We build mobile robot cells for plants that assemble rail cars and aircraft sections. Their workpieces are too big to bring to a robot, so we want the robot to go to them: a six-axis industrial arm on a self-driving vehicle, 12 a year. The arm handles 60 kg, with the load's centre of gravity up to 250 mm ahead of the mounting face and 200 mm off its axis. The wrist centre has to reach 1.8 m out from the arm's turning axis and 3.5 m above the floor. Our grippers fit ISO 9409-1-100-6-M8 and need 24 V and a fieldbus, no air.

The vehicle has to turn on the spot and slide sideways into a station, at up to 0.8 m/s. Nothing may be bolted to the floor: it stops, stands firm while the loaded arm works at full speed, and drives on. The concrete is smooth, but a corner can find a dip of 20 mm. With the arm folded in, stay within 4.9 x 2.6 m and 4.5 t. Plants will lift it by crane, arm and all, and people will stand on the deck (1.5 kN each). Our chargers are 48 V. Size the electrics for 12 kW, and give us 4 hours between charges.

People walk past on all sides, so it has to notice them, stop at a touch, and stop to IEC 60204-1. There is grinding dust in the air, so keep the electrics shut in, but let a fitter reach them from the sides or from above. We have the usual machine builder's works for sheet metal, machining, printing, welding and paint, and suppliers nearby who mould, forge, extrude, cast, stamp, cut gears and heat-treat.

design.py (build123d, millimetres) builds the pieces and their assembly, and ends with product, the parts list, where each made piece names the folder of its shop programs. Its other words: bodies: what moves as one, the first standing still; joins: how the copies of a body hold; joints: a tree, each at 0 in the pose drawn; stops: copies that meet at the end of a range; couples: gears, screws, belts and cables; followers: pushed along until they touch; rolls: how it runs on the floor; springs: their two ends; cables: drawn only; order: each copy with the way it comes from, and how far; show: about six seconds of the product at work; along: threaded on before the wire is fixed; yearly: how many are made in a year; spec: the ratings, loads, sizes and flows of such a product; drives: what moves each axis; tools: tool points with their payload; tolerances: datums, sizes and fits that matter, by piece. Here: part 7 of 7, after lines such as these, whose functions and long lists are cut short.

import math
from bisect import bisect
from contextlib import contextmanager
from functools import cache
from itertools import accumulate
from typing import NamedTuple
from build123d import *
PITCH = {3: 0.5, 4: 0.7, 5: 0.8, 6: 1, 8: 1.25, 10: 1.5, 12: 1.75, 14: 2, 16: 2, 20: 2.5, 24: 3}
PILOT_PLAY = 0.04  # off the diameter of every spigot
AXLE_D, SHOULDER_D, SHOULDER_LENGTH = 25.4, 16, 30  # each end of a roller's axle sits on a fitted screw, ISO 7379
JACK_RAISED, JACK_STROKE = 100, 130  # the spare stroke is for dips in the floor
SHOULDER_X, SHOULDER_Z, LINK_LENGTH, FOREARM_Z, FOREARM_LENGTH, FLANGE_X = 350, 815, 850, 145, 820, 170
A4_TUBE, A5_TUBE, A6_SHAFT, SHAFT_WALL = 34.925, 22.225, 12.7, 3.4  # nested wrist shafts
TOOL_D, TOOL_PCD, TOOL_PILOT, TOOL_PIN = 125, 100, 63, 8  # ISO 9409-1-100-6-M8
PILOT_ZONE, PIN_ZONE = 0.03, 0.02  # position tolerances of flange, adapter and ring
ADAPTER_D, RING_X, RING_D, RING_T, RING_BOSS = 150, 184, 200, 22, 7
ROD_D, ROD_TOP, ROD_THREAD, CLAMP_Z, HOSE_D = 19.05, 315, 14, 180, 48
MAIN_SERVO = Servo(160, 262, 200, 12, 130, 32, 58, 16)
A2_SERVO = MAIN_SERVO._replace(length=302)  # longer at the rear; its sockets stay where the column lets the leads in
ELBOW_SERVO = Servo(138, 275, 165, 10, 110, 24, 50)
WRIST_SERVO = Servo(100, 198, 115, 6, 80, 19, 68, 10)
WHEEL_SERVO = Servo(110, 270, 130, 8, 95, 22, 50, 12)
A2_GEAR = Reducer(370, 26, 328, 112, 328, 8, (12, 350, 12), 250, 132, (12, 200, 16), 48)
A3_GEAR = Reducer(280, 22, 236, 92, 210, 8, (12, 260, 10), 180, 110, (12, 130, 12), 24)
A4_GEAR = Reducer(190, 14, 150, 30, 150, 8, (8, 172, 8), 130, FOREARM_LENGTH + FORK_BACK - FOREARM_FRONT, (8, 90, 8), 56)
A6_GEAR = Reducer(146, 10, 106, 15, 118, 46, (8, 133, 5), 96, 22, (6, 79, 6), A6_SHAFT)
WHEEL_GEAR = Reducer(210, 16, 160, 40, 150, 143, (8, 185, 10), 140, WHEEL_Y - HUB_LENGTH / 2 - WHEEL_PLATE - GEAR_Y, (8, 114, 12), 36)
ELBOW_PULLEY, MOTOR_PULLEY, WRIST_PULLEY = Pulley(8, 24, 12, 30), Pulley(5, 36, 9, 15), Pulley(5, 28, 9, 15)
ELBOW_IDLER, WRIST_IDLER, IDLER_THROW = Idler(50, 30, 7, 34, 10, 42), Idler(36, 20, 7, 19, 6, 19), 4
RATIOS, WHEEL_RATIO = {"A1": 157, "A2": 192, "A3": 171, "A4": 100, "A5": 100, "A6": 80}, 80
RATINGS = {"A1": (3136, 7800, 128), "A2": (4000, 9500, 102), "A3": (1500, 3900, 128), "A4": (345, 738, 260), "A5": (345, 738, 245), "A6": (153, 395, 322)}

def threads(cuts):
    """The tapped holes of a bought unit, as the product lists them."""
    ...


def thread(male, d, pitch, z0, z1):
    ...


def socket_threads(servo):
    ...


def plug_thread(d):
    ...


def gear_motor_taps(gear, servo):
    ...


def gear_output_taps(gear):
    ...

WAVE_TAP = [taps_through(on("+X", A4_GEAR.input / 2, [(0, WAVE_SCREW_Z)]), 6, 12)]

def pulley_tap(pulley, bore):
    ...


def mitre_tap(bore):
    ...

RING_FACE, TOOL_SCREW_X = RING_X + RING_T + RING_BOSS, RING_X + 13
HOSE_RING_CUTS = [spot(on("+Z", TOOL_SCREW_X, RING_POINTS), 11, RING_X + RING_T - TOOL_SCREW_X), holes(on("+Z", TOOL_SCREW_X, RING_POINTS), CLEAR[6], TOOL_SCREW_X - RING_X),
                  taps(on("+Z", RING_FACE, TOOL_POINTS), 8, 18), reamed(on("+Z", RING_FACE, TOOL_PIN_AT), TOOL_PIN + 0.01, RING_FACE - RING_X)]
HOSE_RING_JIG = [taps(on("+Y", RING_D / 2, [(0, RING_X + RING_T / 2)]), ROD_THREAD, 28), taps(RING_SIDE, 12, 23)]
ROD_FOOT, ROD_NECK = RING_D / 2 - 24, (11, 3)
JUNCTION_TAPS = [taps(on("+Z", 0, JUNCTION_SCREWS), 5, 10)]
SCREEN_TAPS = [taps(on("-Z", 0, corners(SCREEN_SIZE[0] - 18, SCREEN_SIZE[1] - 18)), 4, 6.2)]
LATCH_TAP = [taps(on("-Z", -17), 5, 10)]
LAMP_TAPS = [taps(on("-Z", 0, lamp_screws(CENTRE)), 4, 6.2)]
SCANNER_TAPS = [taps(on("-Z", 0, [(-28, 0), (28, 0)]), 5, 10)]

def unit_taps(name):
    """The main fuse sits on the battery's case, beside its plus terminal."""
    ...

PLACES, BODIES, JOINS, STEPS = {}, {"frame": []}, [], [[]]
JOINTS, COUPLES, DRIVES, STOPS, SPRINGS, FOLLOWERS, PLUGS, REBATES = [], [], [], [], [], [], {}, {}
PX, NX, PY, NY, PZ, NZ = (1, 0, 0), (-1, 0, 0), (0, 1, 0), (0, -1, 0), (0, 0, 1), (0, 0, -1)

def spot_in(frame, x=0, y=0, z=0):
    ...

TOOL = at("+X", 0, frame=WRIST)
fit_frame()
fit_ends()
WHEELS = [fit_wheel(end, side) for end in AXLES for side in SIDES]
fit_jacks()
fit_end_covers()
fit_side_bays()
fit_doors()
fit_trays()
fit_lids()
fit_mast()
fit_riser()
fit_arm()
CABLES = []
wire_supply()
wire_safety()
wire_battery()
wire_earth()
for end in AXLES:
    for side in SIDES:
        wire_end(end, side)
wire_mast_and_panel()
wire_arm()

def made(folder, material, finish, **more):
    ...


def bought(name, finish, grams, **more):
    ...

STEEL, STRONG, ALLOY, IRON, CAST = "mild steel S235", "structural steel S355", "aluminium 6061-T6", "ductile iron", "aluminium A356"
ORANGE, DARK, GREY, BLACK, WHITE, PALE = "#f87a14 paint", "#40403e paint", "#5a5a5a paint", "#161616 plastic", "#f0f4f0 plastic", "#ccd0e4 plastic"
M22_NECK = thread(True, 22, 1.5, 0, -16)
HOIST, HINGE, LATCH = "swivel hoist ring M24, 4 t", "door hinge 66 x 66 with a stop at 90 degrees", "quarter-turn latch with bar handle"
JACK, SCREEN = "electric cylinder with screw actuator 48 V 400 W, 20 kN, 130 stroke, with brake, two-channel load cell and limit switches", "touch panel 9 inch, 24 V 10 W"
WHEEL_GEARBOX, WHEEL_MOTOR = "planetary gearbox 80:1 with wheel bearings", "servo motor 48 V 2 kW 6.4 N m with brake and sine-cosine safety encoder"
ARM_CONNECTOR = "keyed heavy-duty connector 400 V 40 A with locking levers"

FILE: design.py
MAIN_MOTOR, ELBOW_MOTOR = "servo motor 400 V 6 kW 26 N m with brake and resolver", "servo motor 400 V 3.5 kW 11 N m with brake and resolver"
SHOULDER_MOTOR = "servo motor 400 V 9 kW 26 N m with brake and resolver"
WRIST_MOTOR, A6_MOTOR = (f"servo motor 400 V 1.5 kW 4.5 N m with brake, resolver and {shaft}" for shaft in ("long shaft 19 x 68", "plug-in shaft"))
REDUCERS = {axis: f"{kind} reducer {RATIOS[axis]}:1, {RATINGS[axis][0]} N m, with output bearing and lip seal" for axis, kind in
            (("A1", "hollow cycloidal"), ("A2", "cycloidal"), ("A3", "cycloidal"), ("A4", "hollow strain wave"), ("A5", "cycloidal"), ("A6", "strain wave"))}
SCREW_STANDARDS = {"Cap": "ISO4762", "Button": "ISO7380", "Set": "ISO4026"}
ELBOW_TENSIONER, WRIST_TENSIONER = (f"eccentric tension roller {idler.d} x {idler.width} with sealed ball bearings" for idler in (ELBOW_IDLER, WRIST_IDLER))

PIECES = {
    # Body
    "Front bulkhead": made("front_bulkhead", STRONG, ORANGE),
    "Step bulkhead": made("step_bulkhead", STRONG, ORANGE),
    "Rear bulkhead": made("rear_bulkhead", STRONG, ORANGE),
    "Short web": made("short_web", STRONG, ORANGE),
    "Long web": made("long_web", STRONG, ORANGE),
    "Front web": made("front_web", STRONG, ORANGE),
    "Rear web": made("rear_web", STRONG, ORANGE),
    "Front hanger": made("front_hanger", STRONG, ORANGE),
    "Rear hanger": made("rear_hanger", STRONG, ORANGE),
    "Joist": made("joist", STRONG, ORANGE),
    "Short rail": made("short_rail", STRONG, ORANGE),
    "Long rail": made("long_rail", STRONG, ORANGE),
    "Lid rail": made("lid_rail", STRONG, ORANGE),
    "Tray bar": made("tray_bar", STRONG, ORANGE),
    "Short sill": made("short_sill", STRONG, ORANGE),
    "Long sill": made("long_sill", STRONG, ORANGE),
    "Near front floor": made("near_front_floor", STEEL, ORANGE),
    "Far front floor": made("far_front_floor", STEEL, ORANGE),
    "Near rear floor": made("near_rear_floor", STEEL, ORANGE),
    "Far rear floor": made("far_rear_floor", STEEL, ORANGE),
    "Jack shelf": made("jack_shelf", STRONG, ORANGE),
    "Spring box": made("spring_box", STRONG, ORANGE),
    "Spring seat": made("spring_seat", STRONG, ORANGE),
    "Hoist block": made("hoist_block", STRONG, ORANGE),
    "Nose deck": made("nose_deck", STRONG, ORANGE),
    "Riser deck": made("riser_deck", STRONG, ORANGE),
    "Deck lid": made("deck_lid", STRONG, ORANGE),
    "Rear deck": made("rear_deck", STRONG, ORANGE),
    "Mast pad": made("mast_pad", STRONG, ORANGE),
    "Front side skin": made("front_side_skin", STEEL, ORANGE),
    "Near rear skin": made("near_rear_skin", STEEL, ORANGE),
    "Far rear skin": made("far_rear_skin", STEEL, ORANGE),
    "Front skin": made("front_skin", STEEL, ORANGE),
    "Rear skin": made("rear_skin", STEEL, ORANGE),
    "Toe rail": made("toe_rail", STEEL, ORANGE),
    "Corner plate": made("corner_plate", STEEL, ORANGE),
    "Service door stop": made("service_door_stop", STEEL, ORANGE),
    "Panel door stop": made("panel_door_stop", STEEL, ORANGE),
    "Service door frame": made("service_door_frame", STEEL, ORANGE),
    "Panel door frame": made("panel_door_frame", STEEL, ORANGE),
    "Service door seal": bought("soft self-adhesive foam gasket 10 x 4.8, 5 kPa, 1950 long", "black rubber", 9, material="foam"),
    "Panel door seal": bought("soft self-adhesive foam gasket 10 x 4.8, 5 kPa, 2280 long", "black rubber", 11, material="foam"),
    "Ramp": made("ramp", STEEL, ORANGE),
    "Front cover": made("front_cover", STEEL, ORANGE),
    "Rear cover": made("rear_cover", STEEL, ORANGE),
    "Front apron": made("front_apron", STEEL, ORANGE),
    "Rear apron": made("rear_apron", STEEL, ORANGE),
    "Motor cover": made("motor_cover", STEEL, ORANGE),
    "Jack cover": made("jack_cover", STEEL, ORANGE),
    "Scanner bracket": made("scanner_bracket", STEEL, ORANGE),
    "Scanner hood": made("scanner_hood", STEEL, ORANGE),
    "Service door": made("service_door", STEEL, ORANGE),
    "Panel door": made("panel_door", STEEL, ORANGE),
    "Recess": made("recess", STEEL, ORANGE),
    "Stop cup": made("stop_cup", STEEL, GREY),
    "Panel": made("panel", STEEL, DARK),
    "Stop button": bought("emergency stop button, 2 opening contacts, 24 V 3 A", "#e01818 plastic", 60, threads=M22_NECK),
    "Marker lamp": bought("LED marker lamp 24 V 2 W", "#fff478 plastic", 70, threads=threads(LAMP_TAPS)),
    "Sonar head": bought("ultrasonic sensor M30, 24 V 1.5 W", BLACK, 160, threads=thread(True, 30, 1.5, 0, -16)),
    "Ring nut M22": bought("ring nut M22 x 1.5", BLACK, 4, threads=thread(False, 22, 1.5, 0, 6)),
    "Ring nut M30": bought("ring nut M30 x 1.5", BLACK, 6, threads=thread(False, 30, 1.5, 0, 6)),
    "Safety scanner": bought("safety laser scanner 275 degrees, 24 V 8 W", BLACK, 900, threads=threads(SCANNER_TAPS)),
    "End bumper": bought("safety bumper on aluminium rail, 2250 long, 24 V", "#4a4440 plastic", 6500),
    "Side bumper": bought("safety bumper on aluminium rail, 4370 long, 24 V", "#3a3836 plastic", 12800),
    "Hoist swivel": bought(HOIST, GREY, 2900, threads=thread(True, 24, 3, 0, -38)),
    "Hoist link": bought(HOIST, "#e01818 paint", 1300),
    "Jack": bought(JACK, GREY, 16000),
    "Jack ram": bought(JACK, "zinc steel", 6000),
    "Charging socket": bought("charging socket 48 V 100 A, touch-proof, with two pilot and two CAN contacts", BLACK, 600),
    "Hinge leaf": bought(HINGE, GREY, 90),
    "Hinge strap": bought(HINGE, GREY, 70),
    "Latch case": bought(LATCH, "chrome", 30, threads=thread(True, 22, 1.5, 0, -12)),
    "Latch handle": bought(LATCH, WHITE, 90, threads=threads(LATCH_TAP)),
    "Latch cam": bought(LATCH, "zinc steel", 30),
    "Screen": bought(SCREEN, "#5c646c plastic", 900, threads=threads(SCREEN_TAPS)),
    "Screen glass": bought(SCREEN, "#c8c4bc plastic", 110),
    "Selector": bought("selector switch 24 V 3 A", WHITE, 60, threads=M22_NECK),
    "Reset button": bought("push button 24 V 3 A", "#f0e010 plastic", 60, threads=M22_NECK),
    "Key switch": bought("key switch 24 V 3 A", "chrome", 60, threads=M22_NECK),
    "Jack button": bought("push button 24 V 3 A, flush", BLACK, 60, threads=M22_NECK),
    "Pendant socket": bought("keyed panel socket 24 V, 17 poles, with bridging cap", BLACK, 60, threads=M22_NECK),
    "Yellow lamp": bought("pilot lamp 24 V 0.5 W, yellow", "#f0e010 plastic", 60, threads=M22_NECK),
    "Green lamp": bought("pilot lamp 24 V 0.5 W, green", "#18d018 plastic", 60, threads=M22_NECK),
    "Red lamp": bought("pilot lamp 24 V 0.5 W, red", "#e01818 plastic", 60, threads=M22_NECK),
    "Buzzer": bought("buzzer 24 V 1 W", BLACK, 60, threads=M22_NECK),
    "Battery meter": bought("battery meter 48 V 1 W with CAN port", "#b8bcd8 plastic", 60, threads=M22_NECK),
    "Main switch": bought("main switch 48 V 25 A", GREY, 60, threads=M22_NECK),
    # Running gear
    "Swing arm": made("swing_arm", STRONG, DARK),
    "Swing rib": made("swing_rib", STRONG, DARK),
    "Swing cheek": made("swing_cheek", STRONG, DARK),
    "Pivot tube": made("pivot_tube", STRONG, DARK),
    "Pivot pin": made("pivot_pin", "hardened shaft steel", "steel"),
    "Pin keeper": made("pin_keeper", STEEL, "zinc steel"),
    "Stop peg": made("stop_peg", "steel C45", "blackened steel"),
    "Spring": made("spring", "spring steel", DARK),
    "Hub": made("hub", ALLOY, "aluminium"),
    "Front plate A": made("front_plate_a", STRONG, "#c0c4d8 paint"),
    "Front plate B": made("front_plate_b", STRONG, "#c0c4d8 paint"),
    "Rear plate A": made("rear_plate_a", STRONG, "#c0c4d8 paint"),
    "Rear plate B": made("rear_plate_b", STRONG, "#c0c4d8 paint"),
    "Roller core": made("roller_core", ALLOY, "aluminium"),
    "Roller axle": made("roller_axle", "hardened shaft steel", "steel"),
    "Rear core": made("rear_core", ALLOY, "aluminium"),
    "Rear axle": made("rear_axle", "hardened shaft steel", "steel"),
    "Front tread": made("front_tread", "rubber", PALE),
    "Rear tread": made("rear_tread", "rubber", PALE),
    "Roller bearing": bought("combined needle and thrust bearing 25.4 x 31.75 x 25", "steel", 75),
    "Axle shim": bought("hardened shim washer 16.2 x 42 x 1.5, picked from 1.3 to 1.7 in steps of 0.05", "steel", 14),
    "Pivot bush": bought("flanged bronze bush 22.3 x 28 x 30", "bronze", 75),
    "Wheel gearbox": bought(WHEEL_GEARBOX, GREY, 18000, threads=threads(gear_motor_taps(WHEEL_GEAR, WHEEL_SERVO))),
    "Wheel gearbox output": bought(WHEEL_GEARBOX, "steel", 11000, threads=threads(gear_output_taps(WHEEL_GEAR))),
    "Wheel sun gear": bought(WHEEL_GEARBOX, "steel", 800),
    "Wheel motor": bought(WHEEL_MOTOR, DARK, 11000, threads=socket_threads(WHEEL_SERVO)),
    "Wheel rotor": bought(WHEEL_MOTOR, "steel", 3500),
    # Electrics
    "Front tray": made("front_tray", STEEL, GREY),
    "Rear tray": made("rear_tray", STEEL, GREY),
    "Interface board": made("interface_board", "FR4", "green"),
    "Battery": bought("LiFePO4 battery 48 V 460 Ah with protection board, thermistors and CAN port", GREY, 260000, threads=threads(unit_taps("Battery"))),
    "Arm controller": bought("robot controller 400 V 11 kVA with six servo drives, safe stops and safe position", GREY, 95000),
    "Inverter": bought("inverter 48 V to 3 x 400 V 12 kVA", GREY, 60000),
    "Wheel driver": bought("servo driver 48 V 60 A, 150 A peak, with safe stop 1 and safe torque off", GREY, 2600),
    "Jack driver": bought("four-channel motor driver 48 V 4 x 10 A with safe torque off", GREY, 1800),
    "Converter": bought("converter 48 V to 24 V 25 A", GREY, 2200),
    "Vehicle controller": bought("vehicle controller 24 V 30 W with inertial sensor and radio", GREY, 1500),
    "Safety relay": bought("two-channel safety controller PL e, 24 V 8 W, with instant and off-delayed outputs", GREY, 600),
    "Speed monitor": bought("two-channel safe motion monitor PL e, 24 V 6 W, for four sine-cosine encoders and four load cells", GREY, 600),
    "Contactor": bought("contactor 48 V 500 A (breaks 2000 A) with precharge, mirror contact and 24 V coil", GREY, 900),
    "Main fuse": bought("fuse 48 V 300 A in its holder", GREY, 400),
    "Fuse box": bought("fuse box 48 V with two rails, eight fuses and a minus bar", GREY, 2400),
    "Arm socket": bought(ARM_CONNECTOR, GREY, 800),
    "Arm plug": bought(ARM_CONNECTOR, GREY, 700),
    "Branch fuses": bought("fuse block 24 V, eight fuses of 2 to 6 A", GREY, 350),
    "Isolator": bought("lockable battery isolator switch, two poles, 48 V 400 A", GREY, 1900),
    "Earth bar": bought("earth bar, six ways", GREY, 250),
    "Brake resistor": bought("braking resistor 48 V 500 W", GREY, 1100),
    "Fan": bought("fan 120 x 25, 24 V 6 W, with finger guard", BLACK, 190),
    "Air filter": bought("filter grille 126 x 126 with slide-in G3 mat", BLACK, 60),
    "Earth lug": bought("ring terminal M6 for 16 mm2", "copper", 2),
    "Standoff": {"bought": "STANDOFF M3x16"},
    # Mast and riser
    "Mast foot": made("mast_foot", STEEL, ORANGE),
    "Mast": made("mast", STEEL, ORANGE),
    "Mast cap": made("mast_cap", STEEL, ORANGE),
    "Mast gusset": made("mast_gusset", STEEL, ORANGE),
    "Cap gusset": made("cap_gusset", STEEL, ORANGE),
    "Navigation head": bought("navigation laser scanner 24 V 10 W", BLACK, 1200),
    "Riser foot": made("riser_foot", STEEL, "#2c2a28 paint"),
    "Riser shell": made("riser_shell", STEEL, "#2c2a28 paint"),
    "Riser cap": made("riser_cap", STEEL, "#2c2a28 paint"),
    "Foot gusset": made("foot_gusset", STEEL, "#2c2a28 paint"),
    "Top gusset": made("top_gusset", STEEL, "#2c2a28 paint"),
    # Arm
    "Base": made("base", IRON, ORANGE),
    "Column": made("column", IRON, ORANGE),
    "Link": made("link", CAST, ORANGE),
    "Forearm": made("forearm", CAST, ORANGE),
    "Fork": made("fork", CAST, ORANGE),
    "Wrist head": made("wrist_head", CAST, ORANGE),
    "Drum cover": made("drum_cover", STEEL, DARK),
    "Connector box": made("connector_box", "PA12", DARK),
    "Resolver box": bought("resolver converter 24 V 10 W, six channels", DARK, 1500),
    "Shoulder cap": made("shoulder_cap", STEEL, ORANGE),
    "Elbow cap": made("elbow_cap", STEEL, ORANGE),
    "Belt cap": made("belt_cap", STEEL, ORANGE),
    "Stop post": made("stop_post", "alloy steel 42CrMo4", "blackened steel"),
    "Stop ring": made("stop_ring", STRONG, "blackened steel"),
    "Slide ring": made("slide_ring", "acetal (POM)", BLACK),
    "Ring keeper": made("ring_keeper", "wear steel 450 HB", "blackened steel"),
    "Neck plate": made("neck_plate", ALLOY, ORANGE),
    "Wrist cover": made("wrist_cover", "PA12", ORANGE),
    "Motor plate": made("motor_plate", ALLOY, ORANGE),
    "Motor slide": made("motor_slide", ALLOY, ORANGE),
    "Quill": made("quill", "steel C45", "steel"),
    "Cross shaft": made("cross_shaft", "steel C45", "steel"),
    "Thrust spacer": made("thrust_spacer", "steel C45", "steel"),
    "Steady bush": made("steady_bush", "phosphor bronze", "bronze"),
    "Quill key": bought("parallel key DIN 6885 A 8 x 7 x 36", "steel", 15),
    "Low key": bought("parallel key DIN 6885-3 A 5 x 3 x 16", "steel", 2),
    "Cartridge": made("cartridge", "steel C45", "steel"),
    "A4 tube": made("a4_tube", "alloy steel 42CrMo4", "steel"),
    "A5 tube": made("a5_tube", "hardened shaft steel", "steel"),
    "A6 shaft": made("a6_shaft", "alloy steel 42CrMo4", "steel"),
    "Tool flange": made("tool_flange", "steel C45", "blackened steel"),
    "Tool adapter": made("tool_adapter", ALLOY, ORANGE),
    "Hose ring": made("hose_ring", ALLOY, GREY, threads=threads(HOSE_RING_CUTS + HOSE_RING_JIG)),
    "Hose rod": made("hose_rod", "alloy steel 42CrMo4", "blackened steel", threads=thread(True, ROD_THREAD, PITCH[ROD_THREAD], ROD_FOOT, RING_D / 2 - ROD_NECK[1])),
    "Hose clamp": made("hose_clamp", "PA12", BLACK),
    "Hose holder": made("hose_holder", "PA12", BLACK),
    "Box floor": made("box_floor", STEEL, "#181818 paint"),
    "Box lid": made("box_lid", STEEL, DARK),
    "Hose saddle": made("hose_saddle", "PA12", BLACK),
    "Guide rod": made("guide_rod", "steel C45", "steel"),
    "Hose spring": made("hose_spring", "spring steel", "steel"),
    "Rod support": made("rod_support", "PA12", BLACK),
    "Hose anchor": made("hose_anchor", "PA12", BLACK),
    "Junction box": bought("junction box 400 V with terminals and glands", DARK, 600, threads=threads(JUNCTION_TAPS)),
    "Tool socket": bought("M12 panel socket 24 V 4 A, keyed", BLACK, 12),
    "Main motor": bought(MAIN_MOTOR, DARK, 19000, threads=socket_threads(MAIN_SERVO)),
    "Main rotor": bought(MAIN_MOTOR, "steel", 7000),
    "A2 motor": bought(SHOULDER_MOTOR, DARK, 22000, threads=socket_threads(A2_SERVO)),
    "A2 rotor": bought(SHOULDER_MOTOR, "steel", 8000),
    "Elbow motor": bought(ELBOW_MOTOR, DARK, 12000, threads=socket_threads(ELBOW_SERVO)),
    "Elbow rotor": bought(ELBOW_MOTOR, "steel", 4000),
    "Wrist motor": bought(WRIST_MOTOR, DARK, 4600, threads=socket_threads(WRIST_SERVO)),
    "Wrist rotor": bought(WRIST_MOTOR, "steel", 1400),
    "A6 motor": bought(A6_MOTOR, DARK, 4600, threads=socket_threads(WRIST_SERVO)),
    "A6 rotor": bought(A6_MOTOR, "steel", 1400),
    "Motor plug": bought("keyed servo plug M23, 30 A", "chrome", 70, threads=plug_thread(23)),
    "Traction plug": bought("keyed servo power plug M40, 75 A, for cores to 16 mm2", "chrome", 320, threads=plug_thread(40)),
    "A1 reducer": bought(REDUCERS["A1"], "steel", 24000),
    "A1 output": bought(REDUCERS["A1"], "steel", 40000),
    "A1 input gear": bought(REDUCERS["A1"], "steel", 2100),
    "A2 reducer": bought(REDUCERS["A2"], ORANGE, 26000, threads=threads(gear_motor_taps(A2_GEAR, MAIN_SERVO))),
    "A2 output": bought(REDUCERS["A2"], "steel", 25000, threads=threads(gear_output_taps(A2_GEAR))),
    "A2 input gear": bought(REDUCERS["A2"], "steel", 1500),
    "A3 reducer": bought(REDUCERS["A3"], ORANGE, 12000),
    "A3 output": bought(REDUCERS["A3"], "steel", 11000, threads=threads(gear_output_taps(A3_GEAR))),
    "A3 input shaft": bought(REDUCERS["A3"], "steel", 1000),
    "A4 reducer": bought(REDUCERS["A4"], "steel", 2400),
    "A4 output": bought(REDUCERS["A4"], "steel", 2200, threads=threads(gear_output_taps(A4_GEAR))),
    "A4 wave generator": bought(REDUCERS["A4"], "steel", 600, threads=threads(WAVE_TAP)),
    "A5 reducer": bought(REDUCERS["A5"], "steel", 2200),
    "A5 output": bought(REDUCERS["A5"], "steel", 3000),
    "A5 crank": bought(REDUCERS["A5"], "steel", 240),
    "A6 reducer": bought(REDUCERS["A6"], ORANGE, 2400),
    "A6 output": bought(REDUCERS["A6"], "steel", 1600, threads=threads(gear_output_taps(A6_GEAR))),
    "A6 wave generator": bought(REDUCERS["A6"], "steel", 150),

    "Elbow pulley": bought("flanged HTD pulley 24-8M-30, keyed bore 24", "steel", 720, threads=threads(pulley_tap(ELBOW_PULLEY, A3_GEAR.input))),
    "Motor pulley": bought("flanged HTD pulley 36-5M-15, keyed bore 19", "steel", 400, threads=threads(pulley_tap(MOTOR_PULLEY, WRIST_SERVO.shaft))),
    "A4 pulley": bought("flanged HTD pulley 36-5M-15, keyed bore 34.9", "steel", 270, threads=threads(pulley_tap(MOTOR_PULLEY, A4_TUBE))),
    "A5 pulley": bought("flanged HTD pulley 36-5M-15, keyed bore 22.2", "steel", 380, threads=threads(pulley_tap(MOTOR_PULLEY, A5_TUBE))),
    "Wrist pulley": bought("flanged HTD pulley 28-5M-15, keyed bore 12.7", "steel", 230, threads=threads(pulley_tap(WRIST_PULLEY, A6_SHAFT))),
    "Elbow belt": bought("toothed belt HTD 608-8M-30", "black rubber", 100, material="rubber"),
    "Motor belt": bought("toothed belt HTD 415-5M-15", "black rubber", 25, material="rubber"),
    "A5 wrist belt": bought("toothed belt HTD 645-5M-15", "black rubber", 38, material="rubber"),
    "A6 wrist belt": bought("toothed belt HTD 525-5M-15", "black rubber", 31, material="rubber"),
    "Elbow idler hub": bought(ELBOW_TENSIONER, "steel", 240),
    "Elbow idler roller": bought(ELBOW_TENSIONER, "steel", 230),
    "Wrist idler hub": bought(WRIST_TENSIONER, "steel", 60),
    "Wrist idler roller": bought(WRIST_TENSIONER, "steel", 70),
    "Mitre gear": bought("hardened mitre gear, module 2, 22 teeth, keyed bore 12.7", "steel", 170, threads=threads(mitre_tap(A6_SHAFT))),
    "Hollow mitre gear": bought("hardened mitre gear, module 2, 22 teeth, keyed bore 22.2", "steel", 130, threads=threads(mitre_tap(A5_TUBE))),
    "Bearing 6002 outer ring": {"bought": "BEARING 6002"},
    "Bearing 6002 inner ring": {"bought": "BEARING 6002"},
    "Bearing 6004 outer ring": {"bought": "BEARING 6004"},
    "Bearing 6004 inner ring": {"bought": "BEARING 6004"},
    "Bearing 6010 outer ring": bought("sealed ball bearing 6010", "steel", 182),
    "Bearing 6010 inner ring": bought("sealed ball bearing 6010", "steel", 78),
    "Bearing R8 outer ring": bought("open ball bearing R8", "steel", 12),
    "Bearing R8 inner ring": bought("open ball bearing R8", "steel", 5),
    "Bearing R14 outer ring": bought("open ball bearing R14", "steel", 49),
    "Bearing R14 inner ring": bought("open ball bearing R14", "steel", 21),
    "Bearing R22 outer ring": bought("sealed ball bearing R22", "steel", 112),
    "Bearing R22 inner ring": bought("sealed ball bearing R22", "steel", 48),
    "Needle bearing": bought("drawn-cup needle bearing 22.2 x 28.6 x 19", "steel", 26),
    "Shaft bush": bought("sintered bronze bush 12.7 x 15.9 x 19", "bronze", 10),
    "Circlip": bought("external retaining ring WS-87 for a 22.2 shaft", "blackened steel", 1, material="spring steel", flexible=True),
    "Gear shim": bought("shim washer 12.8 x 17.5 x 1, chosen for backlash", "steel", 1),
    "Thrust shim": bought("shim washer 15.1 x 20 x 2, picked to fill its gap within 0.05", "steel", 2),
    "Pulley shim": bought("shim washer 15.1 x 20 x 0.5, picked to fill its gap within 0.05", "steel", 0.5),
    "Cross shaft seal": bought("lip seal 19.05 x 28.6 x 6.35", "black rubber", 4, material="rubber NBR"),
    "Pinion seal": bought("lip seal 45 x 62 x 7", "black rubber", 16, material="rubber NBR"),
    "A5 tube seal": bought("lip seal 22.2 x 40 x 6.35", "black rubber", 9, material="rubber NBR"),
    "A6 shaft seal": bought("lip seal 12.7 x 17.5 x 3.2", "black rubber", 1, material="rubber NBR"),
    "O-ring 46x2": {"bought": "ORING 46x2", "material": "rubber NBR"},
    "O-ring 110x2": {"bought": "ORING 110x2", "material": "rubber NBR"},
    "O-ring 114x2": {"bought": "ORING 114x2", "material": "rubber NBR"},
    "O-ring 116x2": {"bought": "ORING 116x2", "material": "rubber NBR"},
    "Oil plug": bought("taper plug DIN 906 M10 x 1", "zinc steel", 4, threads=thread(True, 10, 1, 0, -8)),
    # Fasteners
    "Hexagon bolt M20x50": {"bought": "ISO4017 M20x50", "finish": "blackened steel"},
    "Hexagon bolt M10x60": {"bought": "ISO4017 M10x60", "finish": "blackened steel"},
    "Hexagon bolt M12x320": bought("hexagon bolt DIN 931 M12 x 320, 10.9", "blackened steel", 295, threads=thread(True, 12, PITCH[12], -271, -320)),
    "Shoulder screw": bought("shoulder screw ISO 7379 16 x 30, M12, 12.9", "blackened steel", 95, threads=thread(True, 12, PITCH[12], -SHOULDER_LENGTH, -SHOULDER_LENGTH - 18)),
    "Countersunk screw M16x35": bought("countersunk socket screw ISO 10642 M16 x 35", "blackened steel", 65, threads=thread(True, 16, PITCH[16], -9, -35)),
    "Countersunk screw M6x12": {"bought": "ISO10642 M6x12", "finish": "blackened steel"},
    "Clinch nut M4": {"bought": "CLINCH M4"},
    "Clinch nut M5": {"bought": "CLINCH M5"},
    "Clinch nut M6": {"bought": "CLINCH M6"},
    "Weld nut M12": bought("square weld nut DIN 928 M12", "steel", 18, threads=thread(False, 12, PITCH[12], 0, 9.5)),
    "Diamond pin": bought("relieved locating pin 16 m6 x 40, hardened and ground", "steel", 55),
    "Diamond pin 12x30": bought("relieved locating pin 12 f7 x 30 with shank 8 m6, hardened and ground", "steel", 15),
    "Dowel 8x32": {"bought": "ISO2338 8x32"},
    "Dowel 6x20": {"bought": "ISO2338 6x20"},
    "Dowel 16x40": {"bought": "ISO2338 16x40"},
    "Washer M6": {"bought": "ISO7089 M6"},
    "Washer M8": {"bought": "ISO7089 M8"},
    "Washer M12": {"bought": "ISO7089 M12"},
    "Washer M16": {"bought": "ISO7089 M16"},
    "Large washer M6": bought("large washer ISO 7093 M6", "steel", 3),
    "Grommet": bought("rubber grommet 14 / 8", "black rubber", 2, material="rubber"),
    "Hose grommet": bought("rubber grommet 58 / 49", "black rubber", 14, material="rubber"),
    "Box grommet": bought("rubber grommet 24 / 16", "black rubber", 3, material="rubber"),
    "Web grommet": bought("rubber grommet 60 / 48", "black rubber", 26, material="rubber"),
    "Mast grommet": bought("rubber grommet 40 / 30", "black rubber", 18, material="rubber"),
    "Deck grommet": bought("rubber grommet 200 / 188", "black rubber", 120, material="rubber"),
    "Cable entry": bought("slit cable entry grommet 36 x 218, nine ways", "black rubber", 165, material="rubber"),
    "Harness clamp": bought("slit rubber cable grommet 124, six ways", "black rubber", 260, material="rubber"),
    "Hose gland": bought("ribbed rubber gland 74 / 56 for corrugated hose", "black rubber", 70, material="rubber"),
    "Hose ball": bought("snap-on ball protector for corrugated hose 56", BLACK, 280),
    "Hose collar": bought("snap-on wear ring for corrugated hose 56", BLACK, 60),
    "Post buffer": bought("urethane buffer sleeve 44.5 x 58 x 40", "black rubber", 52, material="rubber"),
    "Peg buffer": bought("urethane buffer sleeve 30 x 42 x 32", "black rubber", 26, material="rubber"),
    "A5 buffer": bought("rubber buffer 20 x 11 with M5 stud", "black rubber", 8, threads=thread(True, 5, PITCH[5], 0, -8)),
    "Insert M6": {"bought": "INSERT M6x12"},
    "Lock nut M6": {"bought": "ISO7040 M6"},
    **{name: {"bought": f"{SCREW_STANDARDS[name.split()[0]]} {name.split()[-1]}", "finish": "blackened steel"} for name in PLACES if name.split()[0] in SCREW_STANDARDS and " screw M" in name},
}


def pinned_face(face_z, pin_z, *pilots):
    """The drawing's bands for a face that a pilot centres and the tool pin clocks: the pilot (diameter, z) is clocked in on the mill before the pin's hole is reamed."""
    fits, pin = [[d / 2, 0, z] for d, z in pilots], [0, TOOL_PCD / 2, pin_z]
    return {"general": "ISO 2768-mK", "datums": [[0, -TOOL_PCD / 2, face_z], fits[0], pin], "features": [{"at": point, "position": PIN_ZONE if point is pin else PILOT_ZONE} for point in (*fits, pin)]}


product = {
    "name": "Six-axis industrial arm on a Mecanum vehicle",
    "yearly": 12,
    "pieces": PIECES,
    "bodies": BODIES,
    "joins": JOINS,
    "joints": JOINTS,
    "stops": STOPS,
    "couples": COUPLES,
    "springs": SPRINGS,
    "followers": FOLLOWERS,
    "drives": DRIVES,
    "rolls": {"along": NX, "wheels": WHEELS},  # it also travels sideways and turns on the spot
    "tools": [{"on": "Hose ring-1", "at": spot_in(TOOL, z=RING_FACE), "payload_kg": 60}],
    # Supply: the battery gives 48 V on 95 mm2 through the main fuse (300 A) on its own case to the lockable two-pole isolator, behind the panel's door.
    #   48 V, through two contactors in series and the fuse box: four wheel drivers (set to 50 A, and 83 A for 2 s; fuses 63 A), the jack driver (40 A), the inverter (250 A).
    #   48 V, ahead of the contactors: the charging socket (100 A), and through the main switch the converter (20 A). The braking resistor hangs on the drivers' link.
    #   400 V, 3 x 17 A: from the inverter to the arm controller. The fuse box's minus bar takes all returns to the isolator.
    #   24 V, 25 A: from the converter on 4 mm2 to the branch fuses: safety relay with speed monitor, scanners and coils 6 A, vehicle controller with panel, sensors and the
    #   drivers' logic 6 A, the arm controller's logic 6 A (1 mm2 each), interface board and each fan 2 A (0.5 mm2). All logic stays alive in a stop.
    # Earth: inverter, arm controller, battery case, body and arm base each have a green-yellow lead to the earth bar; the motors' leads carry an earth core.
    # Battery: its protection board gives charge, cell temperatures and a warning before any cut-out on CAN: one lead to the vehicle controller, one through the
    #   charging socket to the charger, and one, with 48 V fused at 1 A, to the battery meter. The socket's pilot contacts go to the safety relay.
    # Heat: trays and lids lie in sealant, the doors on foam. Two fans blow in through filters on the rear bulkhead, and keep the bays above the shop's pressure;
    #   the air passes battery, inverter and drivers, and leaves by two filters on the front bulkhead.
    # Wheel motors: each has a power lead (3 x 10 mm2 and the brake's pair, on an M40 plug of 75 A) to its driver, which also lifts the brake,
    #   and an encoder lead to the speed monitor, which passes the signals on to the driver.
    # Jacks: each has one lead (motor, brake, limit switches) to a channel of the jack driver, and one (load cell, "raised" switch) to the speed monitor.
    # Arm motors: power leads (4 x 4 mm2 for A1 and A2, 4 x 2.5 and 4 x 1.5 beyond, each with the brake's pair) to the controller's six drives;
    #   resolver leads to the resolver box, and one data lead from there to the controller. Those of A3 to A6 run as two trunks as far as the junction box.
    #   The whole harness ends in the arm plug, which is reached through the near service door.
    # Tool: 24 V 4 A and a fieldbus run in the trunks, and from the junction box through the hose to two M12 sockets in its clamp. The vehicle carries no air.
    # Stop buttons, bumpers, scanners, the reset button and the mode key: each on a lead of its own to the safety relay.
    # Stops (IEC 60204-1, category 1): the relay's instant outputs make the five drivers and the arm controller brake under power, and the speed monitor watches the
    #   wheels' ramp. At standstill, or after 0.8 s at most, its delayed outputs take the torque off, which sets the brakes. After a scanner's trip the contactors stay in;
    #   a stop button, a bumper or a fault then drops both, and the relay takes a reset only if both mirror contacts have closed.
    # Interlock, all on two channels: the speed monitor gives the relay speed and direction (for the scanners' fields), "jacks raised" and each jack's force; the arm
    #   controller gives "arm parked". The wheels are freed with the arm parked, the jacks raised and no charging plug in; the arm once all four jacks have stopped at 4 kN.
    #   A jack that runs on to 5 kN has its torque taken off. The vehicle controller only asks, and reads the relay's state and the forces.
    #   With a field cut short for docking the speed is held to 0.15 m/s, from which the vehicle stops in 22 mm, within the bumpers' stroke.
    #   A bus between the two controllers starts the arm; the pendant's socket goes to the arm's.
    # Sonar heads, navigation head, panel and the drivers' fieldbus: to the vehicle controller. Other panel switches and lamps: two cores each to the screen.
    # Marker lamps: to the interface board's switched outputs.
    "cables": CABLES,
    "order": STEPS[0],
    "tolerances": {"Tool flange": pinned_face(FLANGE_X, FLANGE_X - 5, (TOOL_D - PILOT_PLAY, FLANGE_X - 5)),
                   "Tool adapter": pinned_face(FLANGE_X, FLANGE_X + 5, (TOOL_D, FLANGE_X - 5), (TOOL_PILOT - PILOT_PLAY, RING_X + 3)),
                   "Hose ring": pinned_face(RING_X, RING_X + 5, (TOOL_PILOT, RING_X + 3))},
    "show": [{"move": {"roll": 600}, "seconds": 1.2},
             {"move": {joint["name"]: JACK_RAISED for joint in JOINTS if joint["name"].endswith("jack")}, "seconds": 0.6},
             {"move": {"A1": 100, "A2": 30, "A3": -20, "A5": 70}, "seconds": 1.3},
             {"move": {"A1": 180, "A2": 45, "A3": 5, "A4": 40, "A5": 45, "A6": 60}, "seconds": 1.4},
             {"move": {"A1": 60, "A2": 5, "A3": -35, "A4": -40, "A5": -60, "A6": -60}, "seconds": 1.5},
             {"move": {"A1": 0, "A2": 0, "A3": 0, "A4": 0, "A5": 0, "A6": 0}, "seconds": 1}],
    "spec": {"grams": 4000000, "volts": 48, "watts": 12000, "mates": [["Tool flange-1", "PCD 100"], ["Hose ring-1", "PCD 100"]]},
}
